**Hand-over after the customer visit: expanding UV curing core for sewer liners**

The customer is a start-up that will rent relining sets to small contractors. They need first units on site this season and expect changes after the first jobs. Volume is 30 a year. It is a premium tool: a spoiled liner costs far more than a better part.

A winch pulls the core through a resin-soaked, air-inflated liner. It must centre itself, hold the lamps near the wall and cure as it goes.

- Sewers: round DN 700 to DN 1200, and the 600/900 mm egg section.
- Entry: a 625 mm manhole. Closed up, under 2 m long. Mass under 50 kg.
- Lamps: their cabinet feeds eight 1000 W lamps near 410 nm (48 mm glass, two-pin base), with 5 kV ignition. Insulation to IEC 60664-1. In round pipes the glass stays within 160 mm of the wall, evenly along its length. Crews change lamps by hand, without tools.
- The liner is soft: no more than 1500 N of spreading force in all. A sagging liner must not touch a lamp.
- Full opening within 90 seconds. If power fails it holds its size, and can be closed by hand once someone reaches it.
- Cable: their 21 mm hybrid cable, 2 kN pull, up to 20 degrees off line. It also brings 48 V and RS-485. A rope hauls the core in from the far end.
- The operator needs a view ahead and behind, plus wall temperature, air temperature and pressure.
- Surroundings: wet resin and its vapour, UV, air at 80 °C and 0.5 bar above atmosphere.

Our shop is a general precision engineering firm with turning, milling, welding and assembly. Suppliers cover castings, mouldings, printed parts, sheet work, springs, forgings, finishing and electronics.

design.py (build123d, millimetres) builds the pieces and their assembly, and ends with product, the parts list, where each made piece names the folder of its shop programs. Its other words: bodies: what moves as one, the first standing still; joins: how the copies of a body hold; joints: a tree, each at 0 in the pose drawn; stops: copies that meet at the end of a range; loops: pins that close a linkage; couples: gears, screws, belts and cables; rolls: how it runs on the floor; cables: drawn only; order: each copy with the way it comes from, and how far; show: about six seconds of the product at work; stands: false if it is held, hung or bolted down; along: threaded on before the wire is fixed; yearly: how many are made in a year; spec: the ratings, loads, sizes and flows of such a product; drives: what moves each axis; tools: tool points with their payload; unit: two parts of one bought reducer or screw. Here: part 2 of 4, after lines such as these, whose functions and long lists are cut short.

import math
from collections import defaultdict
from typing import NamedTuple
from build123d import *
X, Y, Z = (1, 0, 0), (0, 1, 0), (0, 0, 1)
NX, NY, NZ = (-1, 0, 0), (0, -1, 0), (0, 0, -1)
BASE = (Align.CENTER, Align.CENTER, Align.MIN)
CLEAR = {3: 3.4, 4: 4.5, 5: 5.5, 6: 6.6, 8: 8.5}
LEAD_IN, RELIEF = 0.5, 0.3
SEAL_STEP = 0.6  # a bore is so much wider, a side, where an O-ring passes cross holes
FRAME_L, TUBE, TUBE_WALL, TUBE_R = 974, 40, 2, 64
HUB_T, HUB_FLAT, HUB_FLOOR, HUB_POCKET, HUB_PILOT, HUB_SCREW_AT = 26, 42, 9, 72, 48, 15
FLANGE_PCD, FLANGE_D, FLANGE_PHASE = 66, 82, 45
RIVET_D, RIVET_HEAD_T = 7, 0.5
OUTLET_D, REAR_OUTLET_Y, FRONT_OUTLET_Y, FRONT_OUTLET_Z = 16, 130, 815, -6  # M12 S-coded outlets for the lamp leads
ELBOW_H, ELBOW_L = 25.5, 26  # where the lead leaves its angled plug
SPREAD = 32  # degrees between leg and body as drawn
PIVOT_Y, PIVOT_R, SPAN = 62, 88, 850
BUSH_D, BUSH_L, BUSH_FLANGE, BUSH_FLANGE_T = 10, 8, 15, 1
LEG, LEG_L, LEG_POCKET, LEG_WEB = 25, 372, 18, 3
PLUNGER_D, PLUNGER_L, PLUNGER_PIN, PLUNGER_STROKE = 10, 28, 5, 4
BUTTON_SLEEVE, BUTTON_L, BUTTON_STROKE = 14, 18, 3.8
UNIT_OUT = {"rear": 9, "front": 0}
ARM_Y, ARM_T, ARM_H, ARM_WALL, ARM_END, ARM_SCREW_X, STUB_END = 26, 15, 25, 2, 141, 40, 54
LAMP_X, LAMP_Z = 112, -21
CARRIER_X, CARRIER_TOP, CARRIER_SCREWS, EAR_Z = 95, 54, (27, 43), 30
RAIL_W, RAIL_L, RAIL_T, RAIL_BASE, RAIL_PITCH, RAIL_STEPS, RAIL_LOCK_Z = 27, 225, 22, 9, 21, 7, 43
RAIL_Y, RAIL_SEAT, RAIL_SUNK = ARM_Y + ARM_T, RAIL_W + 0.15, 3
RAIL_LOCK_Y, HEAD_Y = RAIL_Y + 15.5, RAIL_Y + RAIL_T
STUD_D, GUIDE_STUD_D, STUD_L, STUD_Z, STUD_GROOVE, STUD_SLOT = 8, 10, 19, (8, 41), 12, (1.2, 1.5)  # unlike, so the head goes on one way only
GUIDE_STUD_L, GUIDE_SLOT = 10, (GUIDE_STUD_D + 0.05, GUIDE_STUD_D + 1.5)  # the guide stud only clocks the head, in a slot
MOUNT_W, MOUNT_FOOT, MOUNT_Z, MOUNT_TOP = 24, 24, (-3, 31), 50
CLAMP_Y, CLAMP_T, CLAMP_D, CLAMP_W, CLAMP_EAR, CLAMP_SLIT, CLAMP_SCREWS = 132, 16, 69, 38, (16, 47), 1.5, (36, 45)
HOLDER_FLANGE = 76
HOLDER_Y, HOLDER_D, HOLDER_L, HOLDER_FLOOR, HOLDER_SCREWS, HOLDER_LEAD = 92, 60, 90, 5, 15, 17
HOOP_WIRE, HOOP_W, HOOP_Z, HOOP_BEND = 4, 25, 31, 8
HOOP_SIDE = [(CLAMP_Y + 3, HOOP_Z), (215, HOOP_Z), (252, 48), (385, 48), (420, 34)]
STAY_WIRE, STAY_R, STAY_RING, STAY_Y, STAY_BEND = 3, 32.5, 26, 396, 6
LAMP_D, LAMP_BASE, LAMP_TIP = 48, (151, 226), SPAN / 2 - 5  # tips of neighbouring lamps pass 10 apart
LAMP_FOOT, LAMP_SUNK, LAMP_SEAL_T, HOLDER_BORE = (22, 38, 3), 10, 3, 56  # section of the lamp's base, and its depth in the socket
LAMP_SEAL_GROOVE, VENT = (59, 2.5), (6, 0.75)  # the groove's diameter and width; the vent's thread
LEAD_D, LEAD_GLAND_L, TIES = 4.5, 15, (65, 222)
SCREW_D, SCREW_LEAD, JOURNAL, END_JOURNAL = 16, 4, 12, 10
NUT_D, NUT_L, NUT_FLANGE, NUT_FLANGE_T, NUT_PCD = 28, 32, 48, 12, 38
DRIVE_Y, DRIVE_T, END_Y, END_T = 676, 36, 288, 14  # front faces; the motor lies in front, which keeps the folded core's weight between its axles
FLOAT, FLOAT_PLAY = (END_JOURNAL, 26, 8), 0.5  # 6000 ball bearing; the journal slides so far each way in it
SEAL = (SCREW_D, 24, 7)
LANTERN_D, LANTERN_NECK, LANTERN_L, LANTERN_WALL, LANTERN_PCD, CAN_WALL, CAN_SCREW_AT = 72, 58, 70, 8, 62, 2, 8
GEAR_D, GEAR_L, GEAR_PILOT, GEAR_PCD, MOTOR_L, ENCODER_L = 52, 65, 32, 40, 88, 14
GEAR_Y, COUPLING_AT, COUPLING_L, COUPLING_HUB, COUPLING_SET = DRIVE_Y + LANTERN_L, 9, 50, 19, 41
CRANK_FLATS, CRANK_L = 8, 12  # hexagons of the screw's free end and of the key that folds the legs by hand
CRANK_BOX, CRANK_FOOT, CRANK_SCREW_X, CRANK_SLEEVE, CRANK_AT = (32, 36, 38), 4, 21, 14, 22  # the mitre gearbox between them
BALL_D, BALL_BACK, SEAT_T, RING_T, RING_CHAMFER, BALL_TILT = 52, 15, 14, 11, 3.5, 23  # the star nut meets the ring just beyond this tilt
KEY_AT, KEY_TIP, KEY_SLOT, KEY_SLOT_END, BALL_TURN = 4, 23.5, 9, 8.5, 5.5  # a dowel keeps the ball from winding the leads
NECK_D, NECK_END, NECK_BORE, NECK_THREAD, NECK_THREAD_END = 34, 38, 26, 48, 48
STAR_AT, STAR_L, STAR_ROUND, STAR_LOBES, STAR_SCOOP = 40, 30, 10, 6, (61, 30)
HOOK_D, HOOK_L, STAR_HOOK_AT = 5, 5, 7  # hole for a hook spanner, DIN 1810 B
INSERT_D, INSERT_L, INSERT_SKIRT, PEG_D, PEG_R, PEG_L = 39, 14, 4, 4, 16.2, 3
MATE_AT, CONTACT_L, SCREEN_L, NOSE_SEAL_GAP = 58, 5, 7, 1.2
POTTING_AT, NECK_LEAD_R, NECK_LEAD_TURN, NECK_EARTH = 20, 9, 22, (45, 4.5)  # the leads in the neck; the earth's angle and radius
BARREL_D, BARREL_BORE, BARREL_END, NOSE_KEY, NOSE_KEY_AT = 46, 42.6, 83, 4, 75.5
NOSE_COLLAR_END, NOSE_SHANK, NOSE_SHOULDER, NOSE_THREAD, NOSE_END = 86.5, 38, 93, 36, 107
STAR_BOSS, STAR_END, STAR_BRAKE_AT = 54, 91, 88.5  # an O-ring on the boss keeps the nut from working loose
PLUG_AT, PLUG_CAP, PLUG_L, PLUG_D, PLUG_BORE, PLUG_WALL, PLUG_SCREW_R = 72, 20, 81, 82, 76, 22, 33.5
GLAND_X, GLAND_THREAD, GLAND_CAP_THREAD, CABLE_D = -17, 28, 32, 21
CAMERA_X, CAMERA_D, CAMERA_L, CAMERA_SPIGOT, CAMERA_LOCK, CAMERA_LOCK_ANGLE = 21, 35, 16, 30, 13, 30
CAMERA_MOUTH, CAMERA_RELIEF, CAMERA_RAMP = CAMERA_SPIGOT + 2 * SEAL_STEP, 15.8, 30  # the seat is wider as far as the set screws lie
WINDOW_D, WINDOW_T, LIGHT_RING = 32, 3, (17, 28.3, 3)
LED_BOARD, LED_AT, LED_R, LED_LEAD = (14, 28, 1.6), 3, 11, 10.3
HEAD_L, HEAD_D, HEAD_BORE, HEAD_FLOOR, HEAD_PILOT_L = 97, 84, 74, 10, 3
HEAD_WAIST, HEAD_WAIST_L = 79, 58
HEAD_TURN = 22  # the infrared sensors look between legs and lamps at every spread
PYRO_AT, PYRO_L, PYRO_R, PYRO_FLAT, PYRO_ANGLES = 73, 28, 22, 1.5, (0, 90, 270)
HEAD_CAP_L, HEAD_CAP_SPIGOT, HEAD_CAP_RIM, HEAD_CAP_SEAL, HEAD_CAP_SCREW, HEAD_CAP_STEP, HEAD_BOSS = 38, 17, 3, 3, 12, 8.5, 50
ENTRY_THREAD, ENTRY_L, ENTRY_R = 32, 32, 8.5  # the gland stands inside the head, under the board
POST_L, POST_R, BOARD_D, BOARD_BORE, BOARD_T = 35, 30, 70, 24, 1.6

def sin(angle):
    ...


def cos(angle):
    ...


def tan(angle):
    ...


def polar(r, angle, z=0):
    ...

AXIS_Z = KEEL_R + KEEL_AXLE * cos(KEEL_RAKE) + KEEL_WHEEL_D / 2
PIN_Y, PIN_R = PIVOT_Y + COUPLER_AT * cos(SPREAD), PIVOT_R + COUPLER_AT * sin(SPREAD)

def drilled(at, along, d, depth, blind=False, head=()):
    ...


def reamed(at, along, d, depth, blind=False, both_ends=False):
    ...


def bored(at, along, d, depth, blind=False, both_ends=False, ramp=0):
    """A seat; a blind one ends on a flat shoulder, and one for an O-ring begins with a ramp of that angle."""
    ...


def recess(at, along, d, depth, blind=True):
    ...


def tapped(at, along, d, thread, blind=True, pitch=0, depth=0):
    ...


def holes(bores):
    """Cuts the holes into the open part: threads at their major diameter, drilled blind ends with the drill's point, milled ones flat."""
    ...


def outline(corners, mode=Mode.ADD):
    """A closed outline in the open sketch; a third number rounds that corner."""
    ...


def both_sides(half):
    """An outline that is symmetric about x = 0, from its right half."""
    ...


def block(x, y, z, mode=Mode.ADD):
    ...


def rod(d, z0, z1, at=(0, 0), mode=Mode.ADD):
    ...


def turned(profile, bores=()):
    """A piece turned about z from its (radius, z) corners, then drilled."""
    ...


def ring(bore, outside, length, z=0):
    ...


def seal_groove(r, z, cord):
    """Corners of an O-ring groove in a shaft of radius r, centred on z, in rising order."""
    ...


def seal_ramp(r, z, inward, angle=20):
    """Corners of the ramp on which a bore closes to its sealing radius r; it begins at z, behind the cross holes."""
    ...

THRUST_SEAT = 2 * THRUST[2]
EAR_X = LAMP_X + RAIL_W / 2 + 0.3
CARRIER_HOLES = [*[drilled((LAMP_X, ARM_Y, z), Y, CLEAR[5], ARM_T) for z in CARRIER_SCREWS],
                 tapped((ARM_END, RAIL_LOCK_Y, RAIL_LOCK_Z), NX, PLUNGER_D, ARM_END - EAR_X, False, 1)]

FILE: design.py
def make_carrier():
    """Welded on the arm; its channel holds the rail in line, and its ear carries the rail's plunger."""
    with BuildPart() as carrier:
        block((CARRIER_X, ARM_END), (ARM_Y, RAIL_Y + RAIL_SUNK), (ARM_H / 2, CARRIER_TOP))
        block((LAMP_X - RAIL_SEAT / 2, LAMP_X + RAIL_SEAT / 2), (RAIL_Y, RAIL_Y + RAIL_SUNK), (0, CARRIER_TOP), Mode.SUBTRACT)
        block((EAR_X, ARM_END), (RAIL_Y, RAIL_LOCK_Y + 9), (EAR_Z, CARRIER_TOP))
        holes(CARRIER_HOLES)
    return carrier.part


def stud(d, length, groove=()):
    """Screwed into the rail."""
    r = d / 2 - 0.03
    with BuildPart() as piece:
        with BuildSketch(Plane.XZ):
            outline([(0, -6.5), (2, -6.5), (2.5, -6), (2.5, -1.6), (1.9, -1.6), (1.9, 0), (r, 0), *groove, (r, length - LEAD_IN), (r - LEAD_IN, length), (0, length)])
        revolve(axis=Axis.Z)
        block((-d, d), (-STUD_SLOT[0] / 2, STUD_SLOT[0] / 2), (length - STUD_SLOT[1], length), Mode.SUBTRACT)
    return piece.part


def make_lamp_stud():
    """The plunger's pin drops into its groove."""
    r, half = STUD_D / 2 - 0.03, PLUNGER_PIN / 2 + 0.1
    return stud(STUD_D, STUD_L, [(r, STUD_GROOVE - half), (2.5, STUD_GROOVE - half), (2.5, STUD_GROOVE + half), (r, STUD_GROOVE + half)])


def make_guide_stud():
    return stud(GUIDE_STUD_D, GUIDE_STUD_L)


MOUNT_HOLES = [reamed((0, HEAD_Y, STUD_Z[0]), Y, STUD_D, STUD_L + 1.5, True),
               *[tapped((0, CLAMP_Y, z), NY, 4, 10) for z in CLAMP_SCREWS],
               tapped((MOUNT_W / 2, HEAD_Y + STUD_GROOVE, STUD_Z[0]), NX, PLUNGER_D, 6.5, pitch=1, depth=8.5)]


def make_lamp_bracket():
    """Plugs onto the rail's studs, and reaches over the holder to the clamp."""
    with BuildPart() as mount:
        with BuildSketch(Plane.YZ):
            outline([(HEAD_Y, MOUNT_Z[0]), (HEAD_Y + MOUNT_FOOT + 1, MOUNT_Z[0], 2), (HEAD_Y + MOUNT_FOOT + 1, MOUNT_Z[1], 6.5), (CLAMP_Y, MOUNT_Z[1]), (CLAMP_Y, MOUNT_TOP), (HEAD_Y, MOUNT_TOP)])
        extrude(amount=MOUNT_W / 2, both=True)
        with BuildSketch(Plane.XZ.offset(-HEAD_Y)):
            with Locations((0, STUD_Z[1])):
                SlotOverall(GUIDE_SLOT[1], GUIDE_SLOT[0], rotation=90)
        extrude(amount=-GUIDE_STUD_L - 1, mode=Mode.SUBTRACT)
        holes(MOUNT_HOLES)
    return mount.part


CLAMP_SCREW_Y, CLAMP_TOP = -(CLAMP_D / 2 + CLAMP_EAR[1]) / 2, MOUNT_TOP - LAMP_Z + 1
CLAMP_HOLES = [bored((0, 0, CLAMP_T), NZ, HOLDER_D, CLAMP_T),
               *[drilled((0, z - LAMP_Z, CLAMP_T), NZ, CLEAR[4], CLAMP_T, head=(7.5, 4)) for z in CLAMP_SCREWS],
               *[drilled((s * HOOP_W / 2, HOOP_Z - LAMP_Z, CLAMP_T), NZ, HOOP_WIRE + 0.1, CLAMP_T) for s in (-1, 1)],
               *[tapped((s * CLAMP_W / 2, HOOP_Z - LAMP_Z, CLAMP_T / 2), (-s, 0, 0), 4, 9.5) for s in (-1, 1)],
               *[tapped((s * HOOP_W / 2, CLAMP_TOP, CLAMP_T / 2), NY, 4, CLAMP_TOP + LAMP_Z - HOOP_Z, False) for s in (-1, 1)],
               drilled((-CLAMP_EAR[0] / 2, CLAMP_SCREW_Y, CLAMP_T / 2), X, CLEAR[4], CLAMP_EAR[0] / 2),
               tapped((CLAMP_EAR[0] / 2, CLAMP_SCREW_Y, CLAMP_T / 2), NX, 4, CLAMP_EAR[0] / 2, False)]


def make_lamp_clamp():
    """Slit ring round the holder; its block takes the guard's ends, each under two set screws."""
    with BuildPart() as clamp:
        with BuildSketch() as shape:
            Circle(CLAMP_D / 2)
            outline(both_sides([(CLAMP_W / 2, 0), (CLAMP_W / 2, CLAMP_TOP, 2)]))
            outline(both_sides([(CLAMP_EAR[0] / 2, -CLAMP_EAR[1], 2), (CLAMP_EAR[0] / 2, 0)]))
            fillet([v for v in shape.vertices() if abs(math.hypot(v.X, v.Y) - CLAMP_D / 2) < 1e-3 and abs(v.Y) > 1], 4.2)
        extrude(amount=CLAMP_T)
        block((-CLAMP_SLIT / 2, CLAMP_SLIT / 2), (-CLAMP_D, 0), (0, CLAMP_T), Mode.SUBTRACT)
        holes(CLAMP_HOLES)
    return clamp.part


LAMP_SEAL_AT = LAMP_BASE[0] + LAMP_SUNK - HOLDER_Y
HOLDER_GROOVE = [LAMP_SEAL_AT + (LAMP_SEAL_T + s * LAMP_SEAL_GROOVE[1]) / 2 for s in (-1, 1)]
HOLDER_HOLES = [*[drilled((0, s * HOLDER_SCREWS, 0), Z, CLEAR[4], HOLDER_FLOOR) for s in (-1, 1)],
                tapped((HOLDER_LEAD, 0, 0), Z, 8, HOLDER_FLOOR, False, 1), tapped((0, 0, 0), Z, VENT[0], HOLDER_FLOOR, False, VENT[1]),
                drilled((0, -STAY_R, HOLDER_L), NZ, STAY_WIRE + 0.1, 8),
                tapped((0, -HOLDER_FLANGE / 2, HOLDER_L - 4), Y, 3, 10.1, False)]


def make_lamp_holder():
    """Shell round the ceramic socket, with two flanges at its mouth. A groove squeezes the rim of the seal, and a membrane vent lets the cup breathe dry."""
    r, rim, bore, root = HOLDER_D / 2 - 0.02, HOLDER_FLANGE / 2, HOLDER_BORE / 2, LAMP_SEAL_GROOVE[0] / 2
    groove = [(bore, HOLDER_GROOVE[1]), (root, HOLDER_GROOVE[1]), (root, HOLDER_GROOVE[0]), (bore, HOLDER_GROOVE[0])]
    return turned([(0, 0), (25, 0), (26, 1), (26, 10), (r - 1, 10), (r, 11), (r, 68), (34.5, 68), (35.5, 69), (35.5, 73), (30, 73), (30, HOLDER_L - 8), (rim, HOLDER_L - 8),
                   (rim, HOLDER_L - 1), (rim - 1, HOLDER_L), (bore + LEAD_IN, HOLDER_L), (bore, HOLDER_L - LEAD_IN), *groove, (bore, 13), (23.5, 13), (23.5, HOLDER_FLOOR), (0, HOLDER_FLOOR)], HOLDER_HOLES)


def make_lamp_seal():
    """Silicone disc on the socket's face; it is buttoned into the holder's groove, and stretched round the lamp's base."""
    with BuildPart() as seal:
        with BuildSketch():
            Circle(LAMP_SEAL_GROOVE[0] / 2 - 0.2)
            RectangleRounded(LAMP_FOOT[0] - 1, LAMP_FOOT[1] - 1, LAMP_FOOT[2], mode=Mode.SUBTRACT)
        extrude(amount=LAMP_SEAL_T)
    return seal.part


HOOP_PATH = [(s * HOOP_W / 2, y, z) for s in (-1, 1) for y, z in HOOP_SIDE[::-s]]


def make_guard_hoop():
    """Springy guard that keeps a sagging liner off the lamp."""
    with BuildPart() as hoop:
        with BuildLine() as path:
            FilletPolyline(*HOOP_PATH, radius=HOOP_BEND)
        with BuildSketch(Plane(HOOP_PATH[0], z_dir=Y)):
            Circle(HOOP_WIRE / 2)
        sweep(path=path.line)
    return hoop.part


STAY_START, STAY_WRAP = HOLDER_Y + HOLDER_L - 8, 290
STAY_TOUCH = math.degrees(math.acos(STAY_RING / STAY_R)) - 90  # where the wire runs into its ring
STAY_PATH = [(0, -STAY_R, STAY_START), (0, -STAY_R, STAY_Y), polar(STAY_RING, STAY_TOUCH, STAY_Y)]


def make_lamp_stay():
    """Runs along the lamp and rings its free end."""
    with BuildPart() as stay:
        with BuildLine() as path:
            FilletPolyline(*STAY_PATH, radius=STAY_BEND)
            ThreePointArc(*[polar(STAY_RING, STAY_TOUCH + k * STAY_WRAP / 2, STAY_Y) for k in range(3)])
        with BuildSketch(Plane(STAY_PATH[0])):
            Circle(STAY_WIRE / 2)
        sweep(path=path.line)
    return stay.part


# ---------------------------------------------------------------- ball joint, plug and cameras; z points backward

SEAT_R = BALL_D / 2 + 0.05


def flange_holes(z, depth, head=(), turn=0):
    return [drilled(polar(FLANGE_PCD / 2, FLANGE_PHASE + turn + 60 * k, z), NZ, CLEAR[4], depth, head=head) for k in range(6)]


SEAT_HOLES = [*flange_holes(SEAT_T, SEAT_T), reamed((0, -FLANGE_D / 2, SEAT_T - KEY_AT), Y, 4, FLANGE_D / 2 - KEY_TIP)]
RING_HOLES = flange_holes(RING_T, RING_T, (7.5, 4))


def make_ball_seat():
    """Piloted in the hub. The ball runs greased and unsealed: the hub behind it is open to the pipe, and the neck is potted."""
    pilot, r = HUB_PILOT / 2 - 0.03, FLANGE_D / 2
    with BuildPart() as seat:
        with BuildSketch(Plane.XZ):
            outline([(22, -3), (pilot - LEAD_IN, -3), (pilot, LEAD_IN - 3), (pilot, 0), (r, 0), (r, SEAT_T), (22, SEAT_T)])
            with Locations((0, SEAT_T)):
                Circle(SEAT_R, mode=Mode.SUBTRACT)
        revolve(axis=Axis.Z)
        holes(SEAT_HOLES)
    return seat.part


def make_ball_ring():
    r, mouth = FLANGE_D / 2, NECK_THREAD / 2 + 0.2
    with BuildPart() as piece:
        with BuildSketch(Plane.XZ):
            outline([(mouth, 0), (r, 0), (r, RING_T - RING_CHAMFER), (r - RING_CHAMFER, RING_T), (mouth, RING_T)])
            Circle(SEAT_R, mode=Mode.SUBTRACT)
        revolve(axis=Axis.Z)
        holes(RING_HOLES)
    return piece.part


NECK_HOLES = [drilled((0, -PEG_R, MATE_AT - INSERT_L), NZ, PEG_D, PEG_L, True)]


def make_ball_neck():
    """Hollow ball with the M48 x 1.5 thread for the star nut, and a slotted barrel that shrouds the pins and guides the plug."""
    r, barrel, bore, floor, seal = NECK_THREAD / 2, BARREL_D / 2, BARREL_BORE / 2, MATE_AT - INSERT_L, MATE_AT - NOSE_SEAL_GAP
    with BuildPart() as ball:
        with BuildSketch(Plane.XZ):
            with Locations((0, SEAT_T)):
                Circle(BALL_D / 2)
            outline([(0, SEAT_T), (NECK_D / 2, SEAT_T), (NECK_D / 2, NECK_END), (r, NECK_END), (r, NECK_THREAD_END - 1), (barrel, NECK_THREAD_END), (barrel, BARREL_END), (0, BARREL_END)])
            outline([(17.5, SEAT_T - BALL_BACK), (BALL_D, SEAT_T - BALL_BACK), (BALL_D, BARREL_END), (bore + 0.3, BARREL_END), (bore, BARREL_END - 1), (bore, seal), (INSERT_D / 2, seal),
                     (INSERT_D / 2, floor), (NECK_BORE / 2, floor), (NECK_BORE / 2, SEAT_T)], Mode.INTERSECT)
        revolve(axis=Axis.Z)
        with BuildSketch(Plane.XY.offset(SEAT_T + KEY_SLOT_END)):
            with Locations((0, -KEY_TIP - KEY_SLOT / 2)):
                SlotCenterToCenter(KEY_SLOT, KEY_SLOT, rotation=90)
        extrude(amount=-BALL_D, mode=Mode.SUBTRACT)
        with BuildSketch(Plane.XZ.offset(-INSERT_D / 2)):
            with Locations((0, BARREL_END)):
                SlotCenterToCenter(2 * (BARREL_END - NOSE_KEY_AT + 0.5), NOSE_KEY + 0.1, rotation=90)
        extrude(amount=-BARREL_D, mode=Mode.SUBTRACT)
        holes(NECK_HOLES)
    return ball.part


STAR_THREAD_L, STAR_RELIEF = NECK_THREAD_END - STAR_AT, 4
STAR_HOLES = [drilled((0, FLANGE_D / 2, STAR_HOOK_AT), NY, HOOK_D, HOOK_L, True)]


def make_star_nut():
    """Barrel-shaped union nut with six lobes; its boss reaches into the plug cap, and draws the nose's collar onto the barrel."""
    r, thread, bore, boss = FLANGE_D / 2, NECK_THREAD / 2, BARREL_D / 2 + 0.2, STAR_BOSS / 2 - 0.05
    lip, end, relief = NOSE_COLLAR_END - STAR_AT, STAR_END - STAR_AT, STAR_THREAD_L + STAR_RELIEF
    with BuildPart() as nut:
        with BuildSketch(Plane.XZ):
            outline([(thread, 0), (r, 0, STAR_ROUND), (r, STAR_L, STAR_ROUND), (boss, STAR_L), *seal_groove(boss, STAR_BRAKE_AT - STAR_AT, 1.5), (boss, end - LEAD_IN), (boss - LEAD_IN, end),
                     (NOSE_SHANK / 2 + 0.15, end), (NOSE_SHANK / 2 + 0.15, lip), (bore, lip), (bore, relief), (thread + RELIEF, relief), (thread + RELIEF, STAR_THREAD_L), (thread, STAR_THREAD_L)])
        revolve(axis=Axis.Z)
        with PolarLocations(STAR_SCOOP[0], STAR_LOBES):
            Cylinder(STAR_SCOOP[1], STAR_L, align=BASE, mode=Mode.SUBTRACT)
        holes(STAR_HOLES)
    return nut.part


NOSE_R, NOSE_KEY_L = BARREL_BORE / 2 - 0.05, 8
NOSE_KEY_FOOT = BARREL_D / 2 - 0.1 - NOSE_KEY_L
NOSE_HOLES = [reamed((0, NOSE_R, NOSE_KEY_AT), NY, NOSE_KEY, NOSE_R - NOSE_KEY_FOOT, True), drilled((0, -PEG_R, MATE_AT + INSERT_L), Z, PEG_D, PEG_L, True)]

def make_plug_nose():
    """Holds the socket insert; its key pin takes the cable's twist into the barrel."""
    r, collar, shank, floor = NOSE_THREAD / 2, BARREL_D / 2, NOSE_SHANK / 2, MATE_AT + INSERT_L
    return turned([(INSERT_D / 2, MATE_AT), (NOSE_R - 0.2, MATE_AT), (NOSE_R, MATE_AT + 1), (NOSE_R, BARREL_END), (collar, BARREL_END), (collar, NOSE_COLLAR_END), (shank, NOSE_COLLAR_END),
                   (shank, NOSE_SHOULDER), (r - 1.1, NOSE_SHOULDER), (r - 1.1, NOSE_SHOULDER + 3), (r, NOSE_SHOULDER + 3), (r, NOSE_END - 1), (r - 1, NOSE_END),
                   (NECK_BORE / 2 + 1, NOSE_END), (NECK_BORE / 2, NOSE_END - 1), (NECK_BORE / 2, floor), (INSERT_D / 2, floor)], NOSE_HOLES)


PLUG_SPIGOT, PLUG_RECESS, PLUG_EARTH_R = 16, NOSE_SHOULDER - PLUG_AT, 26
PLUG_FLOOR = PLUG_CAP + PLUG_SPIGOT
PLUG_CAP_HOLES = [tapped(polar(PLUG_SCREW_R, 45 + 90 * k, PLUG_FLOOR), NZ, 4, 11) for k in range(4)] + [tapped((0, PLUG_EARTH_R, PLUG_FLOOR), NZ, 4, 9.5)]


def make_plug_cap():
    r, pilot, boss = PLUG_D / 2, PLUG_BORE / 2 - 0.05, STAR_BOSS / 2
    return turned([(boss + LEAD_IN, 0), (r, 0, 3), (r, PLUG_CAP - 0.4), (r - 0.4, PLUG_CAP), (pilot, PLUG_CAP), *seal_groove(pilot, PLUG_CAP + 3.5, 1.5), (pilot, PLUG_FLOOR - 1),
                   (pilot - LEAD_IN, PLUG_FLOOR), (NOSE_THREAD / 2, PLUG_FLOOR), (NOSE_THREAD / 2, PLUG_RECESS), (boss, PLUG_RECESS), (boss, 1.5)], PLUG_CAP_HOLES)


def camera_locks(x, z, outside):
    """Two set screws that point at the camera's axis, from a shell of that diameter."""
    bores = []
    for a in (-CAMERA_LOCK_ANGLE, CAMERA_LOCK_ANGLE):
        reach = math.sqrt((outside / 2) ** 2 - (x * sin(a)) ** 2) - x * cos(a) + 0.8
        bores.append(tapped((x + reach * cos(a), reach * sin(a), z - CAMERA_LOCK), polar(-1, a), 4, reach - CAMERA_MOUTH / 2 + 0.3, False))
    return bores


GLAND_BODY_L, GLAND_COLLAR_D, GLAND_COLLAR_T, GLAND_CAP_AT, GLAND_CAP_L = 28, 39, 8, 9, 31
GLAND_NOSE, GLAND_THREAD_AT, GLAND_THREAD_END = -13, 11, 22
GLAND_THROAT, GLAND_THROAT_AT, GLAND_TAPER, JACKET_END = 19, 6, 7, 8
GLAND_CAP_MOUTH, GLAND_CAP_THREAD_L, GLAND_CAP_RELIEF, GLAND_CAP_CONE = 5.5, 14, 17, 26
GLAND_SEAL = (CABLE_D - 0.4, 29, 9)  # more rubber than its chamber holds, so the cap's cone drives it into the jacket
CONE_L, CONE_BORE, BRAID_T = PLUG_WALL + 1, 17, 0.5
ANCHOR_T, ANCHOR_D, ANCHOR_BORE, ANCHOR_SCREW_Y, ANCHOR_EAR = 3.04, 28, 18, 19, 5.5
HOUSING_HOLES = [*[drilled(polar(PLUG_SCREW_R, 45 + 90 * k, PLUG_L), NZ, CLEAR[4], PLUG_WALL, head=(7.5, 5)) for k in range(4)],
                 bored((CAMERA_X, 0, PLUG_L), NZ, CAMERA_MOUTH, CAMERA_RELIEF, True),
                 bored((CAMERA_X, 0, PLUG_L - CAMERA_RELIEF), NZ, CAMERA_SPIGOT, PLUG_WALL - CAMERA_RELIEF, ramp=CAMERA_RAMP),
                 tapped((GLAND_X, 0, PLUG_L), NZ, GLAND_THREAD, PLUG_WALL, False, 1.5), *camera_locks(CAMERA_X, PLUG_L, PLUG_D),
                 *[tapped((GLAND_X, s * ANCHOR_SCREW_Y, PLUG_L - PLUG_WALL), Z, 4, 8.5) for s in (-1, 1)]]


def make_plug_housing():
    """Cup with the gland and the rear camera in its end."""
    r, bore = PLUG_D / 2, PLUG_BORE / 2
    with BuildPart() as cup:
        with BuildSketch(Plane.XZ):
            outline([(bore + LEAD_IN, 0), (r - 0.4, 0), (r, 0.4), (r, PLUG_L, 1.5), (0, PLUG_L), (0, PLUG_L - PLUG_WALL), (bore, PLUG_L - PLUG_WALL), (bore, 1)])
        revolve(axis=Axis.Z)
        holes(HOUSING_HOLES)
    return cup.part


def taper_r(z):
    return GLAND_THROAT / 2 + (GLAND_THROAT_AT - z) * tan(GLAND_TAPER)


GLAND_HOLES = [drilled((0, -GLAND_COLLAR_D / 2, GLAND_COLLAR_T / 2), Y, HOOK_D, HOOK_L, True)]  # for a hook spanner


def make_gland_body():
    """M28 x 1.5 into the housing, M32 x 1.5 for the cap, and a piston for the seal. It is screwed home before the cable comes; its taper takes braid and cone."""
    a, b, c, piston, jacket = GLAND_THREAD / 2, GLAND_CAP_THREAD / 2, GLAND_COLLAR_D / 2, GLAND_SEAL[1] / 2 - 0.1, CABLE_D / 2 + 0.25
    return turned([(taper_r(GLAND_NOSE), GLAND_NOSE), (a - 1, GLAND_NOSE), (a, GLAND_NOSE + 1), (a, -3), (a - 1.1, -3), (a - 1.1, 0), (c, 0), (c, GLAND_COLLAR_T), (b - 1.1, GLAND_COLLAR_T),
                   (b - 1.1, GLAND_THREAD_AT), (b, GLAND_THREAD_AT), (b, GLAND_THREAD_END - 1), (b - 1, GLAND_THREAD_END), (piston, GLAND_THREAD_END), (piston, GLAND_BODY_L),
                   (jacket + LEAD_IN, GLAND_BODY_L), (jacket, GLAND_BODY_L - LEAD_IN), (jacket, JACKET_END), (GLAND_THROAT / 2, JACKET_END), (GLAND_THROAT / 2, GLAND_THROAT_AT)], GLAND_HOLES)


def make_anchor_cone():
    """Goes in from inside the housing, wedges the cable's strength braid in the gland, and is the bush of its cores."""
    wide, tip = (taper_r(z) - BRAID_T for z in (GLAND_NOSE, 0))
    return turned([(CONE_BORE / 2, -CONE_L), (wide, -CONE_L), (wide, GLAND_NOSE), (tip, 0), (CONE_BORE / 2, 0)])


def make_anchor_plate():
    """Two screws draw it down on the cone, so that nothing turns on the braid; the cable's pull then tightens the wedge."""
    flank = math.degrees(math.asin((ANCHOR_D / 2 - ANCHOR_EAR) / ANCHOR_SCREW_Y))
    (x, y, _), (u, v, _) = polar(ANCHOR_D / 2, flank), polar(ANCHOR_EAR, flank)
    with BuildPart() as plate:
        with BuildSketch():
            outline(both_sides([(u, -ANCHOR_SCREW_Y - v), (x, -y), (x, y), (u, ANCHOR_SCREW_Y + v)]))
            Circle(ANCHOR_D / 2)
            Circle(ANCHOR_BORE / 2, mode=Mode.SUBTRACT)
            with Locations((0, -ANCHOR_SCREW_Y), (0, ANCHOR_SCREW_Y)):
                Circle(ANCHOR_EAR)
                Circle(CLEAR[4] / 2, mode=Mode.SUBTRACT)
        extrude(amount=ANCHOR_T)
    return plate.part


def make_gland_cap():
    """Its bore is the seal's chamber, and ends in a cone; it stands off the collar, and can be drawn up further."""
    r, chamber, neck = GLAND_CAP_THREAD / 2, GLAND_SEAL[1] / 2, CABLE_D / 2 + 0.5
    return turned([(r + RELIEF, 0), (19, 0), (20, 1), (20, GLAND_CAP_L - 7), (14, GLAND_CAP_L), (neck, GLAND_CAP_L), (neck, GLAND_CAP_CONE + chamber - neck), (chamber, GLAND_CAP_CONE),
                   (chamber, GLAND_CAP_RELIEF), (r + RELIEF, GLAND_CAP_RELIEF), (r + RELIEF, GLAND_CAP_THREAD_L), (r, GLAND_CAP_THREAD_L), (r, GLAND_CAP_MOUTH), (r + RELIEF, GLAND_CAP_MOUTH)])


CAMERA_SEAL, CAMERA_BACK = -19.3, -PLUG_WALL  # the O-ring lies behind the set screws
CAMERA_HOLES = [drilled((LED_LEAD, 0, CAMERA_BACK), Z, 4.8, PLUG_WALL + LED_AT)]  # potted round the lead
CAMERA_LEDGE = CAMERA_L - WINDOW_T


def make_camera_housing():
    """One glass disc shuts it, bedded in fluorosilicone on a ledge; the pipe's pressure presses it home."""
    r, pilot, step, seat, bore = CAMERA_D / 2, CAMERA_SPIGOT / 2 - 0.03, CAMERA_MOUTH / 2 - 0.03, WINDOW_D / 2 + 0.2, LIGHT_RING[1] / 2 + 0.1
    return turned([(7, CAMERA_BACK), (pilot - LEAD_IN, CAMERA_BACK), (pilot, CAMERA_BACK + 1), *seal_groove(pilot, CAMERA_SEAL, 1.5), (pilot, -CAMERA_RELIEF), (step, SEAL_STEP - CAMERA_RELIEF),
                   (step, 0), (r, 0), (r, CAMERA_L - LEAD_IN), (r - LEAD_IN, CAMERA_L), (seat, CAMERA_L), (seat, CAMERA_LEDGE), (bore, CAMERA_LEDGE), (bore, LED_AT), (7, LED_AT)], CAMERA_HOLES)


def make_light_ring():
    """White diffuser over the LEDs, dry behind the window."""
    return ring(*LIGHT_RING)


def make_led_board():
    return ring(*LED_BOARD)


# ---------------------------------------------------------------- sensor head; z points forward

MICRO_FIT, GH, PICO_CLASP = (10, 17.6), (4.3, 7.3), (4.7, 6)  # heights of the header, and with its plug
SOCKETS = {"J1": (-28, -0.5, MICRO_FIT), "J2": (-11.5, -24, MICRO_FIT), "J3": (28, 8, GH), "J4": (27.5, -9, GH), "J5": (15.5, 21, PICO_CLASP), "J6": (9, 28, PICO_CLASP),
           "J7": (13, -25.5, GH), "J8": (8, 20.5, GH), "J9": (16.5, 0, GH), "J10": (0, 16.5, GH), "J11": (0, -16.5, GH)}
BOARD_HOLES = [polar(POST_R, FLANGE_PHASE + HEAD_TURN - 30 + 120 * k)[:2] for k in range(3)]
HEAD_CAP_AT, HEAD_CAP_ANGLES = HEAD_L - HEAD_CAP_SPIGOT, (45, 165, 285)
HEAD_WALL = (HEAD_D - HEAD_BORE) / 2
SENSOR_HEAD_HOLES = [*flange_holes(HEAD_FLOOR, HEAD_FLOOR, turn=HEAD_TURN), *[tapped((x, y, HEAD_FLOOR), NZ, 3, 6.5) for x, y in BOARD_HOLES],
                     *[drilled(polar(HEAD_D / 2, a, HEAD_CAP_AT + HEAD_CAP_SCREW), polar(-1, a), CLEAR[4], HEAD_WALL + 0.2) for a in HEAD_CAP_ANGLES],
                     *[recess(polar(HEAD_D / 2, a, PYRO_AT), polar(-1, a), 22, PYRO_FLAT) for a in PYRO_ANGLES],
                     *[tapped(polar(HEAD_D / 2 - PYRO_FLAT, a, PYRO_AT), polar(-1, a), 12, HEAD_WALL - PYRO_FLAT + 0.6, False, 1) for a in PYRO_ANGLES]]


def make_sensor_head():
    """Cup on the front hub for the board and three infrared sensors; all is plugged in through its open mouth."""
    pilot, r, waist, bore, mouth = HUB_PILOT / 2 - 0.03, HEAD_D / 2, HEAD_WAIST / 2, HEAD_BORE / 2, HEAD_BORE / 2 + SEAL_STEP
    return turned([(ENTRY_THREAD / 2, -HEAD_PILOT_L), (pilot - LEAD_IN, -HEAD_PILOT_L), (pilot, LEAD_IN - HEAD_PILOT_L), (pilot, 0), (waist - 1, 0), (waist, 1),
                   (waist, HEAD_WAIST_L), (r, HEAD_WAIST_L + r - waist), (r, HEAD_L), (mouth + RELIEF, HEAD_L), (mouth, HEAD_L - 1),
                   *seal_ramp(bore, HEAD_CAP_AT + HEAD_CAP_STEP, -1), (bore, HEAD_FLOOR), (ENTRY_THREAD / 2, HEAD_FLOOR)], SENSOR_HEAD_HOLES)


HEAD_CAP_HOLES = [*camera_locks(0, HEAD_CAP_L, HEAD_BOSS), *[tapped(polar(HEAD_BORE / 2 + SEAL_STEP, a, HEAD_CAP_SCREW), polar(-1, a), 4, 6.8) for a in HEAD_CAP_ANGLES]]


def make_head_cap():
    """Shuts the sensor head, and carries the front camera; its hollow takes the slack of that camera's leads."""
    pilot, r, boss, seat = HEAD_BORE / 2 - 0.05, HEAD_D / 2, HEAD_BOSS / 2, CAMERA_SPIGOT / 2
    rim, hollow, step, mouth = HEAD_CAP_SPIGOT + HEAD_CAP_RIM, HEAD_CAP_L - PLUG_WALL, pilot + SEAL_STEP, CAMERA_MOUTH / 2
    return turned([(boss + 1, 0), (pilot - LEAD_IN, 0), (pilot, 1), *seal_groove(pilot, HEAD_CAP_SEAL, 1.5), (pilot, HEAD_CAP_STEP), (step, HEAD_CAP_STEP + 1), (step, HEAD_CAP_SPIGOT),
                   (r, HEAD_CAP_SPIGOT), (r, rim - 1), (r - 1, rim), (boss, rim), (boss, HEAD_CAP_L - 1), (boss - 1, HEAD_CAP_L), (mouth + LEAD_IN, HEAD_CAP_L), (mouth, HEAD_CAP_L - LEAD_IN),
                   *seal_ramp(seat, HEAD_CAP_L - CAMERA_RELIEF, -1, CAMERA_RAMP), (seat, hollow), (boss + 1, hollow)], HEAD_CAP_HOLES)


def make_control_board():
    """Its bore passes the leads with their plugs on."""
    with BuildPart() as board:
        with BuildSketch():
            Circle(BOARD_D / 2)
            Circle(BOARD_BORE / 2, mode=Mode.SUBTRACT)
            with Locations(*BOARD_HOLES):
                Circle(1.6, mode=Mode.SUBTRACT)
        extrude(amount=BOARD_T)
    return board.part


# ---------------------------------------------------------------- bought parts

SOCKET_KEY = {3: 2.5, 4: 3, 5: 4, 6: 5, 8: 6}
CAP_HEAD = {3: 5.5, 4: 7, 5: 8.5, 6: 10, 8: 13}
BUTTON_HEAD = {3: (5.7, 1.65), 4: (7.6, 2.2), 5: (9.5, 2.75), 6: (10.5, 3.3)}


def hexagon(flats, z0, z1, mode=Mode.ADD):
    add(Solid.extrude(Face(Wire.make_polygon([polar(flats / 2 / cos(30), 60 * k, z0) for k in range(6)])), (0, 0, z1 - z0)), mode=mode)


def make_screw(standard, d, length):
    """ISO 4762 cap screw, ISO 7380 button head or ISO 4026 set screw."""
    r, tip = d / 2, 0.1 * d
    if standard == "ISO4762":
        head, key, top = [(r, 0), (CAP_HEAD[d] / 2, 0), (CAP_HEAD[d] / 2, 0.9 * d), (0.45 * CAP_HEAD[d], d), (0, d)], SOCKET_KEY[d], d
    elif standard == "ISO7380":
        rim, top = BUTTON_HEAD[d]
        head, key = [(r, 0), (rim / 2, 0), (rim / 2, 0.15 * top), (0.42 * rim, 0.55 * top), (0.24 * rim, top), (0, top)], 0.62 * d
    else:
        head, key, top = [(r, 0), (0, 0)], d / 2, 0
    with BuildPart() as screw:
        with BuildSketch(Plane.XZ):
            outline([(0, -length), (r - tip, -length), (r, tip - length), *head])
        revolve(axis=Axis.Z)
        hexagon(key, top - 0.4 * d, top, Mode.SUBTRACT)
    return screw.part


def make_nut(d, flats, height, collar=0):
    """Hexagon nut; with a collar it has a nylon insert."""
    with BuildPart() as nut:
        hexagon(flats, 0, height)
        if collar:
            rod(0.94 * flats, height, height + collar)
        rod(d, 0, height + collar, mode=Mode.SUBTRACT)
    return nut.part


def make_bearing_locknut():
    """Its collar bears on the inner ring alone."""
    with BuildPart() as nut:
        rod(17, 0, 1.5)
        hexagon(19, 1.5, 8)
        rod(JOURNAL, 0, 8, mode=Mode.SUBTRACT)
    return nut.part


def make_rivet_nut():
    """Thin-head M5 rivet nut; its head lies on z = 0."""
    r = RIVET_D / 2 + 0.02
    return turned([(2.5, -11), (r - 0.4, -11), (r, -10), (r, 0), (4.5, 0), (4.5, RIVET_HEAD_T), (2.7, RIVET_HEAD_T), (2.7, -4), (2.5, -4)])


def make_e_clip(groove, outside, thickness):
    with BuildPart() as clip:
        rod(outside, 0, thickness)
        rod(groove, 0, thickness, mode=Mode.SUBTRACT)
        block((0, outside), (-0.42 * groove, 0.42 * groove), (0, thickness), Mode.SUBTRACT)
    return clip.part


def make_bush(bore, outside, length, flange):
    """Flanged plain bearing, oversize for its H7 seat; the flange stands on z = 0."""
    r = outside / 2 + 0.03
    return turned([(bore / 2, -length), (r - 0.3, -length), (r, 0.8 - length), (r, 0), (flange / 2, 0), (flange / 2, BUSH_FLANGE_T), (bore / 2, BUSH_FLANGE_T)])


def make_o_ring(bore, cord):
    with BuildPart() as seal:
        Torus((bore + cord) / 2, cord / 2)
    return seal.part


def make_grommet(hole, wall, bore):
    r = hole / 2
    return turned([(bore / 2, -1.2), (r + 1.5, -1.2), (r + 1.5, 0), (r, 0), (r, wall), (r + 1.5, wall), (r + 1.5, wall + 1.2), (bore / 2, wall + 1.2)])


ENTRY_WAYS = {"supply": (0, 5), "folded": (72, 3), "spread": (144, 3), "pressure": (216, 3.5), "air": (288, 3.5)}  # angle and cable; the motor's lead takes the middle


def make_cable_entry():
    """Gland with a slit insert for six leads that have their plugs on; its seat is at z = 0."""
    thread_end = -HEAD_PILOT_L - HEAD_FLOOR
    with BuildPart() as entry:
        rod(ENTRY_THREAD, thread_end, ENTRY_L)
        hexagon(36, 0, 5)
        hexagon(36, 12, ENTRY_L - 6)
        for at, d in [((0, 0), 5), *[(polar(ENTRY_R, a)[:2], d) for a, d in ENTRY_WAYS.values()]]:
            rod(d, thread_end, ENTRY_L, at, Mode.SUBTRACT)
    return entry.part


def make_vent():
    with BuildPart() as vent:
        rod(VENT[0], -HOLDER_FLOOR, 0)
        hexagon(10, 0, 3)
        rod(9, 3, 4.5)
    return vent.part


NECK_LEADS = [(5, 0, 0), (3, *NECK_EARTH), *[(LEAD_D, 90 * k + s * NECK_LEAD_TURN, NECK_LEAD_R) for k in range(4) for s in (-1, 1)]]


def make_neck_potting():
    """Fills the neck behind the pin insert: it seals the terminations, and grips the leads' etched sheaths, which bend only beyond it."""
    span = (POTTING_AT, MATE_AT - INSERT_L - INSERT_SKIRT)
    with BuildPart() as potting:
        rod(NECK_BORE - 0.04, *span)
        for d, angle, r in NECK_LEADS:
            rod(d, *span, polar(r, 90 - angle)[:2], Mode.SUBTRACT)
    return potting.part


def make_lamp_outlet():
    """Put through the tube's wall from inside, with its lead potted in; z = 0 is the wall's outer face."""
    r = OUTLET_D / 2 - 0.05
    return turned([(0, -14), (9.5, -14), (9.5, -TUBE_WALL), (r, -TUBE_WALL), (r, 13), (6, 13), (6, 4), (0, 4)])


def make_lead_plug():
    """Angled plug in its outlet; the lead leaves along y."""
    with BuildPart() as plug:
        rod(12, 4.5, 13)
        rod(17, 13, 19)
        rod(14, 19, ELBOW_H + 7)
        with BuildSketch(Plane.XZ):
            with Locations((0, ELBOW_H)):
                Circle(5.5)
        extrude(amount=-ELBOW_L)
    return plug.part


def make_braid():
    """The end of the main cable's strength braid, between cone and gland."""
    wide, tip = taper_r(GLAND_NOSE), taper_r(0)
    return turned([(wide - BRAID_T - 0.02, GLAND_NOSE), (wide + 0.02, GLAND_NOSE), (tip + 0.02, 0), (tip - BRAID_T - 0.02, 0)])


def make_lead_gland():
    with BuildPart() as gland:
        rod(8, -HOLDER_FLOOR, 4)
        hexagon(11, 0, 2.5)
        hexagon(11, 4, LEAD_GLAND_L - 2)
        rod(9, LEAD_GLAND_L - 2, LEAD_GLAND_L)
        rod(5, -HOLDER_FLOOR, LEAD_GLAND_L, mode=Mode.SUBTRACT)
    return gland.part


def make_gearmotor():
    """Planetary gearbox, motor and encoder; the shaft leaves the face at z = 0."""
    with BuildPart() as motor:
        rod(GEAR_D, -GEAR_L, 0)
        rod(GEAR_D - 1, -GEAR_L - MOTOR_L, -GEAR_L)
        rod(40, -GEAR_L - MOTOR_L - ENCODER_L, -GEAR_L - MOTOR_L)
        rod(GEAR_PILOT - 0.04, 0, 3)
        rod(JOURNAL + 0.06, -20, 3, mode=Mode.SUBTRACT)
        with PolarLocations(GEAR_PCD / 2, 4, 45):
            Cylinder(2.5, 22, mode=Mode.SUBTRACT)
    return motor.part


def make_gearmotor_shaft():
    with BuildPart() as shaft:
        rod(JOURNAL, -20, 26)
        block((0, JOURNAL / 2 + 1.5), (-2, 2), (10, 25))  # DIN 6885 key
    return shaft.part


def make_coupling():
    """Jaw coupling with a keyway in each hub."""
    far = COUPLING_L - COUPLING_HUB
    with BuildPart() as coupling:
        with BuildSketch(Plane.XZ):
            outline([(6, 0), (15, 0), (15, COUPLING_HUB), (14, COUPLING_HUB), (14, far), (15, far), (15, COUPLING_L), (5, COUPLING_L), (5, far), (4, far), (4, COUPLING_HUB), (6, COUPLING_HUB)])
        revolve(axis=Axis.Z)
        block((0, 7.8), (-2, 2), (0, COUPLING_HUB), Mode.SUBTRACT)
        block((0, 6.4), (-1.5, 1.5), (far, COUPLING_L), Mode.SUBTRACT)
        holes([drilled((-15, 0, COUPLING_SET), X, 4, 11)])
    return coupling.part


FLOAT_AT = DRIVE_Y - END_Y + END_T - FLOAT[2]
SCREW_CLIP_AT = FLOAT_AT + FLOAT[2] + FLOAT_PLAY
SCREW_START = COUPLING_AT + COUPLING_L - COUPLING_HUB - LANTERN_L
KEY_FOOT, KEY_SEAT = 3.2, (SCREW_START + 1, SCREW_START + COUPLING_HUB)


def make_lead_screw():
    """Tr16 x 4 between a plain land for the lip seal and the far journal; z runs backward from the drive bulkhead's front face."""
    relief, far, clip = THRUST_SEAT + 2 + SEAL[2], FLOAT_AT - FLOAT_PLAY, SCREW_CLIP_AT
    r, root, journal = SCREW_D / 2, 5.75, END_JOURNAL / 2
    with BuildPart() as screw:
        with BuildSketch(Plane.XZ):
            outline([(0, SCREW_START), (5, SCREW_START), (5, -9), (JOURNAL / 2, -9), (JOURNAL / 2, THRUST_SEAT), (r - LEAD_IN, THRUST_SEAT), (r, THRUST_SEAT + 1), (r, relief),
                     (root, relief), (root, relief + SCREW_LEAD), (r, relief + SCREW_LEAD), (r, far - 2), (7, far), (journal, far), (journal, clip), (4, clip), (4, clip + 1.05),
                     (journal, clip + 1.05), (journal, clip + 4), (0, clip + 4)])
        revolve(axis=Axis.Z)
        hexagon(CRANK_FLATS, clip + 4, clip + 4 + CRANK_L)
        block((KEY_FOOT, r), (-1.49, 1.49), KEY_SEAT, Mode.SUBTRACT)
    return screw.part


def make_screw_key():
    """DIN 6885 B, 3 x 3 x 18, in its seat; it bears on the steel hub with 145 MPa, and with 190 at the current limit."""
    with BuildPart() as key:
        block((KEY_FOOT, KEY_FOOT + 3), (-1.5, 1.5), KEY_SEAT)
    return key.part


CRANK_HUB = (SCREW_CLIP_AT + 4 - FLOAT_AT - FLOAT[2], CRANK_AT - 4)  # the output sleeve, from the gearbox's face
CRANK_INPUT = (CRANK_SLEEVE / 2 + 0.5, CRANK_BOX[1] - CRANK_BOX[0] / 2)  # the input sleeve, from the axis


def make_hand_gearbox():
    """Mitre gearbox on the end bulkhead; z runs backward from its face, and its input looks down."""
    half, low = CRANK_BOX[0] / 2, -CRANK_INPUT[1]
    with BuildPart() as case:
        block((-half, half), (low, half), (0, CRANK_BOX[2]))
        block((-CRANK_SCREW_X - 5, CRANK_SCREW_X + 5), (-7, 7), (0, CRANK_FOOT))
        holes([recess((0, 0, 0), Z, 20, CRANK_HUB[0] - 0.1), recess((0, 0, 0), Z, CRANK_SLEEVE + 0.06, CRANK_HUB[1] + 0.1),
               recess((0, low, CRANK_AT), Y, CRANK_SLEEVE + 0.06, CRANK_INPUT[1] - CRANK_INPUT[0] + 0.1), *[drilled((s * CRANK_SCREW_X, 0, 0), Z, CLEAR[4], CRANK_FOOT) for s in (-1, 1)]])
    return case.part


def make_gearbox_sleeve(start, end):
    """Hub of a mitre gear, with its hexagon socket."""
    with BuildPart() as sleeve:
        rod(CRANK_SLEEVE, start, end)
        hexagon(CRANK_FLATS + 0.06, start, end, Mode.SUBTRACT)
    return sleeve.part


def make_lead_nut():
    r = SCREW_D / 2 + 0.03
    return turned([(r, -NUT_L), (NUT_D / 2, -NUT_L), (NUT_D / 2, 0), (NUT_FLANGE / 2, 0), (NUT_FLANGE / 2, NUT_FLANGE_T), (r, NUT_FLANGE_T)],
                  [drilled(polar(NUT_PCD / 2, 90 * k), Z, 6, NUT_FLANGE_T) for k in range(4)])


def make_post():
    """Hexagon standoff, M3 male and female."""
    with BuildPart() as post:
        hexagon(5.5, 0, POST_L)
        rod(3, -6, 0)
        rod(3, POST_L - 7, POST_L, mode=Mode.SUBTRACT)
    return post.part


def make_plunger_sleeve():
    """Index plunger M10 x 1 without knob; its nose is at z = 0."""
    r = PLUNGER_PIN / 2 + 0.02
    return turned([(r, 0), (PLUNGER_D / 2, 0), (PLUNGER_D / 2, PLUNGER_L), (r, PLUNGER_L), (r, 12 + PLUNGER_STROKE), (3.6, 12 + PLUNGER_STROKE), (3.6, 9), (r, 9)])


def make_plunger_pin():
    r = PLUNGER_PIN / 2 - 0.02
    return turned([(0, -PLUNGER_STROKE), (r - 0.4, -PLUNGER_STROKE), (r, 0.4 - PLUNGER_STROKE), (r, 9), (3.5, 9), (3.5, 12), (r, 12), (r, PLUNGER_L + 0.2), (4, PLUNGER_L + 0.2),
                   (4, PLUNGER_L + 3), (r, PLUNGER_L + 3), (r, PLUNGER_L + 10), (0, PLUNGER_L + 10)])


def make_plunger():
    """The same sprung plunger where it only locks a plug-in piece; sleeve and pin are drawn as one."""
    r = PLUNGER_PIN / 2 - 0.02
    return turned([(0, -PLUNGER_STROKE), (r - 0.4, -PLUNGER_STROKE), (r, 0.4 - PLUNGER_STROKE), (r, 0), (PLUNGER_D / 2, 0), (PLUNGER_D / 2, PLUNGER_L), (4, PLUNGER_L),
                   (4, PLUNGER_L + 3), (r, PLUNGER_L + 3), (r, PLUNGER_L + 10), (0, PLUNGER_L + 10)])


def make_button_sleeve():
    r = BUTTON_SLEEVE / 2 + 0.045
    return turned([(0, -BUTTON_L), (r - 0.4, -BUTTON_L), (r, 1 - BUTTON_L), (r, 0), (5.8, 0), (5.8, -2), (6.4, -2), (6.4, -4 - BUTTON_STROKE), (0, -4 - BUTTON_STROKE)])


def make_button():
    return turned([(0, -4), (6.35, -4), (6.35, -2), (5.75, -2), (5.75, BUTTON_STROKE - 0.05, 2), (0, BUTTON_STROKE - 0.05)])


RAIL_Z = (CARRIER_TOP - 1 - RAIL_L, CARRIER_TOP - 1)
RAIL_TRAVEL = RAIL_STEPS * RAIL_PITCH
RAIL_STOP = RAIL_Z[0] + 12


def rail_holes(y):
    return [drilled((s * RAIL_W / 2, y, RAIL_LOCK_Z - k * RAIL_PITCH), (-s, 0, 0), PLUNGER_PIN + 0.2, 4.2) for s in (-1, 1) for k in range(10)]


def make_fixed_rail():
    """Half of the telescopic rail with the T-tongue; a groove in the tongue limits the travel."""
    with BuildPart() as rail:
        with BuildSketch(Plane.XY.offset(RAIL_Z[0])):
            outline(both_sides([(RAIL_W / 2, 0, 1), (RAIL_W / 2, RAIL_BASE), (5, RAIL_BASE), (5, RAIL_BASE + 2.5), (7.5, RAIL_BASE + 2.5), (7.5, RAIL_BASE + 5.4)]))
        extrude(amount=RAIL_L)
        block((-2, 2), (RAIL_BASE + 3, RAIL_T), (RAIL_STOP - 4, RAIL_STOP + RAIL_TRAVEL), Mode.SUBTRACT)
        for x in (-6, 6):
            block((x - 1, x + 1), (0, 0.5), RAIL_Z, Mode.SUBTRACT)  # flutes along its back
        holes([*rail_holes(RAIL_BASE / 2), *[drilled((0, 0, z), Y, 5, 11.5) for z in (0, *CARRIER_SCREWS)]])
    return rail.part


def make_sliding_rail():
    with BuildPart() as rail:
        with BuildSketch(Plane.XY.offset(RAIL_Z[0])):
            outline(both_sides([(7.55, RAIL_BASE + 5.45), (7.55, RAIL_BASE + 2.45), (5.05, RAIL_BASE + 2.45), (5.05, RAIL_BASE + 0.3), (RAIL_W / 2, RAIL_BASE + 0.3), (RAIL_W / 2, RAIL_T, 1)]))
        extrude(amount=RAIL_L)
        block((-1.8, 1.8), (RAIL_BASE + 3.3, RAIL_BASE + 6), (RAIL_STOP - 4, RAIL_STOP))
        holes([*rail_holes(RAIL_LOCK_Y - RAIL_Y), *[drilled((0, RAIL_T, z), NY, 5, 7.6) for z in STUD_Z]])
    return rail.part


LAMP_PINS = (-10, 10)


def make_lamp_socket():
    """The lamp's base sinks into its pocket, which covers the pins."""
    with BuildPart() as socket:
        rod(46, HOLDER_Y + HOLDER_FLOOR, LAMP_BASE[0] + LAMP_SUNK)
        with BuildSketch(Plane.XY.offset(LAMP_BASE[0])):
            RectangleRounded(LAMP_FOOT[0] + 0.4, LAMP_FOOT[1] + 0.4, LAMP_FOOT[2])
        extrude(amount=LAMP_SUNK, mode=Mode.SUBTRACT)
        for y in LAMP_PINS:
            rod(6, LAMP_BASE[0] - 21, LAMP_BASE[0], (0, y), Mode.SUBTRACT)
        for s in (-1, 1):
            rod(4, HOLDER_Y, HOLDER_Y + HOLDER_FLOOR + 8, (0, s * HOLDER_SCREWS), Mode.SUBTRACT)
        with BuildSketch(Plane.XY.offset(HOLDER_Y + HOLDER_FLOOR)):
            with Locations((HOLDER_LEAD / 2, 0)):
                SlotCenterToCenter(HOLDER_LEAD, 10)
        extrude(amount=10, mode=Mode.SUBTRACT)
    return socket.part


def make_lamp_base():
    with BuildPart() as base:
        with BuildSketch(Plane.XY.offset(LAMP_BASE[0])):
            RectangleRounded(*LAMP_FOOT)
        extrude(amount=LAMP_BASE[1] - LAMP_BASE[0])
        for y in LAMP_PINS:
            rod(6, LAMP_BASE[0] - 20, LAMP_BASE[0], (0, y))
    return base.part

def make_lamp_glass():
    r, z = LAMP_D / 2, LAMP_BASE[1]
    return turned([(4, z), (r, z, 12), (r, LAMP_TIP, 19), (0, LAMP_TIP), (0, LAMP_TIP - 1.5), (r - 1.5, LAMP_TIP - 1.5, 17.5), (r - 1.5, z + 1.5, 10.5), (4, z + 1.5)])


def make_arc_tube():
    """Quartz burner of 22.5 mm with its two seals, on the axis of the outer glass."""
    z, end = LAMP_BASE[1], LAMP_TIP - 1.5
    return turned([(0, z), (4, z), (4, z + 36), (11.25, z + 46, 6), (11.25, end - 46, 6), (4, end - 36), (4, end - 14), (1, end - 14), (1, end), (0, end)])


def make_leg_tie():
    """Cable tie round the leg and its lead."""
    half, top = LEG / 2, LEG / 2 + LEAD_D + 0.4
    with BuildPart() as tie:
        with BuildSketch(Plane.XZ):
            outline(both_sides([(half + 0.9, -half - 0.9, 0.8), (half + 0.9, half + 0.6, 0.8), (2.4, top + 0.9, 2)]))
            outline(both_sides([(half, -half), (half, half), (2.2, top)]), Mode.SUBTRACT)
        extrude(amount=1.8, both=True)
        block((4, 9), (-2.5, 2.5), (top - 1, top + 3.5))
    return tie.part


def make_lead_clip():
    """P-clip under the arm's screw."""
    with BuildPart() as clip:
        with BuildSketch(Plane.YZ):
            outline([(0, 5), (-1, 5), (-1, -11), (0, -11)])
            with Locations((-3.5, -11)):
                Circle(3.5)
                Circle(2.5, mode=Mode.SUBTRACT)
        extrude(amount=5, both=True)
        holes([drilled((0, 0, 0), NY, CLEAR[5], 1)])
    return clip.part


# Sixteen lamp contacts keep 4.1 from each other and from the shell, as IEC 60664-1 asks for a 5 kV impulse.
# Supply, bus and video lie inside an earthed sleeve, which is also the leading earth contact.
CONTACTS = [(d, polar(r, 360 / n * k)[:2]) for d, r, n in ((1.6, 14.6, 16), (1, 3.2, 6)) for k in range(n)]
SCREEN = (11, 12)


def insert_body(side):
    """From the mating face at z = 0 toward that side; the peg clocks it in its shell, and the leads leave by the skirt."""
    for d, length, at in ((INSERT_D - 0.1, 0, (0, 0)), (NECK_BORE - 0.2, INSERT_SKIRT, (0, 0)), (PEG_D - 0.05, PEG_L - 0.5, (0, -PEG_R))):
        rod(d, *sorted((0, side * (INSERT_L + length))), at)


def make_socket_insert():
    """On the live side, the cable's."""
    with BuildPart() as insert:
        insert_body(1)
        rod(SCREEN[1], 0, SCREEN_L + 1, mode=Mode.SUBTRACT)
        rod(SCREEN[0], 0, SCREEN_L + 1)
        for d, at in CONTACTS:
            rod(d, 0, CONTACT_L + 1, at, Mode.SUBTRACT)
    return insert.part


def make_pin_insert():
    """On the core, deep in the barrel; its silicone face seals round each pin."""
    with BuildPart() as insert:
        insert_body(-1)
        rod(SCREEN[1], 0, SCREEN_L)
        rod(SCREEN[0], 0, SCREEN_L, mode=Mode.SUBTRACT)
        for d, at in CONTACTS:
            rod(d, 0, CONTACT_L, at)
    return insert.part


def make_camera():
    return turned([(0, -16), (6.95, -16), (6.95, CAMERA_L - 7), (5.5, CAMERA_L - 7), (5.5, CAMERA_LEDGE - 0.2), (0, CAMERA_LEDGE - 0.2)])


def make_rod(d, length):
    return turned([(0, 0), (d / 2 - 0.4, 0), (d / 2, 0.4), (d / 2, length - 0.4), (d / 2 - 0.4, length), (0, length)])


def make_air_probe():
    with BuildPart() as probe:
        hexagon(13, 0, 5)
        rod(8, -10, 9)
    return probe.part


def make_pressure_sensor():
    return turned([(0, -7.5), (4, -7.5), (4, 0), (4.8, 0), (4.8, 7), (4, 7), (4, 9), (4.8, 9), (4.8, 19), (3, 21), (0, 21)])


TERMINAL_T, TERMINAL_END = 0.8, (0, -13.2, 2)


def make_earth_lug():
    with BuildPart() as lug:
        rod(8, 0, TERMINAL_T)
        block((-2, 2), (-13, 0), (0, TERMINAL_T))
        block((-2, 2), (-13, -6), (0, 3.6))
        rod(4.3, 0, TERMINAL_T, mode=Mode.SUBTRACT)
    return lug.part


# ---------------------------------------------------------------- where each copy stands, and the order of assembly

PLACES, BODIES = defaultdict(list), defaultdict(list)
JOINS, JOINTS, LOOPS, STOPS, CABLES, ORDER, SCREWS = [], [], [], [], [], [], {}
BENCH = [{"steps": ORDER}]


def spot(frame, point):
    return [round(v, 3) for v in (frame * Pos(*point)).position]


def way(frame, vector):
    return [round(v, 5) for v in ((frame * Pos(*vector)).position - frame.position).normalized()]


def facing(at, z, x=None):
    return Plane(at, x_dir=x, z_dir=z).location


def place(piece, frame, body="frame"):
    PLACES[piece].append(frame)
    name = f"{piece}-{len(PLACES[piece])}"
    BODIES[body].append(name)
    return name


def step(names, frame=None, side=Z, travel=40, **more):
    BENCH[-1]["steps"].append({"put": names, **({"from": way(frame, side), "travel": travel} if frame else {}), **more})


def put(piece, frame, body="frame", side=Z, travel=40, join=None):
    """Places a copy and fits it, from that side of its own frame."""
    name = place(piece, frame, body)
    step([name], frame if BENCH[-1]["steps"] else None, side, travel)
    if join:
        JOINS.append([name, *join])
    return name


def put_all(piece, frames, body="frame", side=Z, travel=40):
    """Copies that come from one side."""
    names = [place(piece, frame, body) for frame in frames]
    step(names, frames[0], side, travel)
    return names


def screws(standard, d, length, frames, body="frame"):
    kind = {"ISO4762": "Cap screw", "ISO7380": "Button screw", "ISO4026": "Set screw"}[standard]
    SCREWS[f"{kind} M{d}x{length}"] = (standard, d, length)
    return put_all(f"{kind} M{d}x{length}", frames, body, Z, length + 5)


def begin(name):
    """Starts a group that is built aside."""
    BENCH.append({"group": name, "steps": []})


def finish():
    """Ends the group, and gives the name by which it is fitted."""
    ORDER.append(BENCH.pop())
    return "@" + ORDER[-1]["group"]


def joint(name, kind, on, moves, frame, axis, **more):
    JOINTS.append({"name": name, "type": kind, "on": on, "moves": moves, "at": spot(frame, (0, 0, 0)), "axis": way(frame, axis), **more})


BODY = Pos(0, 0, AXIS_Z)
FORWARD, BACKWARD = Rot(-90, 0, 0), Rot(90, 0, 0)  # turn a round piece's z along the body
SIDES = [BODY * Rot(0, 90 * k, 0) for k in range(4)]  # top, right, bottom, left
STATIONS = [BODY * Rot(0, 45 + 90 * k, 0) for k in range(4)]
CORNERS = ["upper right", "lower right", "lower left", "upper left"]
HEADS = [-1, -1, 1, 1]  # pin heads, plungers and buttons face upward
ENDS = {"rear": 0, "front": SPAN}


def on_axis(y):
    return BODY * Pos(0, y, 0) * FORWARD


def astern(y):
    """On the axis, with z backward."""
    return BODY * Pos(0, y, 0) * BACKWARD


def leg_frame(k, end):
    return STATIONS[k] * Pos(0, PIVOT_Y + ENDS[end], PIVOT_R) * Rot(SPREAD, 0, 0)


def lamp_frame(k, end):
    return STATIONS[k] * Pos(0, PIN_Y + ENDS[end], PIN_R) * Rot(0, 0, 180 * (end == "front"))


def unit_frame(k, end):
    return lamp_frame(k, end) * Pos(UNIT_OUT[end], 0, 0)


def bushes(frame, host, body, piece="Pivot bush"):
    for s in (-1, 1):
        put(piece, frame * facing((s * LEG / 2, 0, 0), (s, 0, 0)), body, Z, 15, (host, "press"))
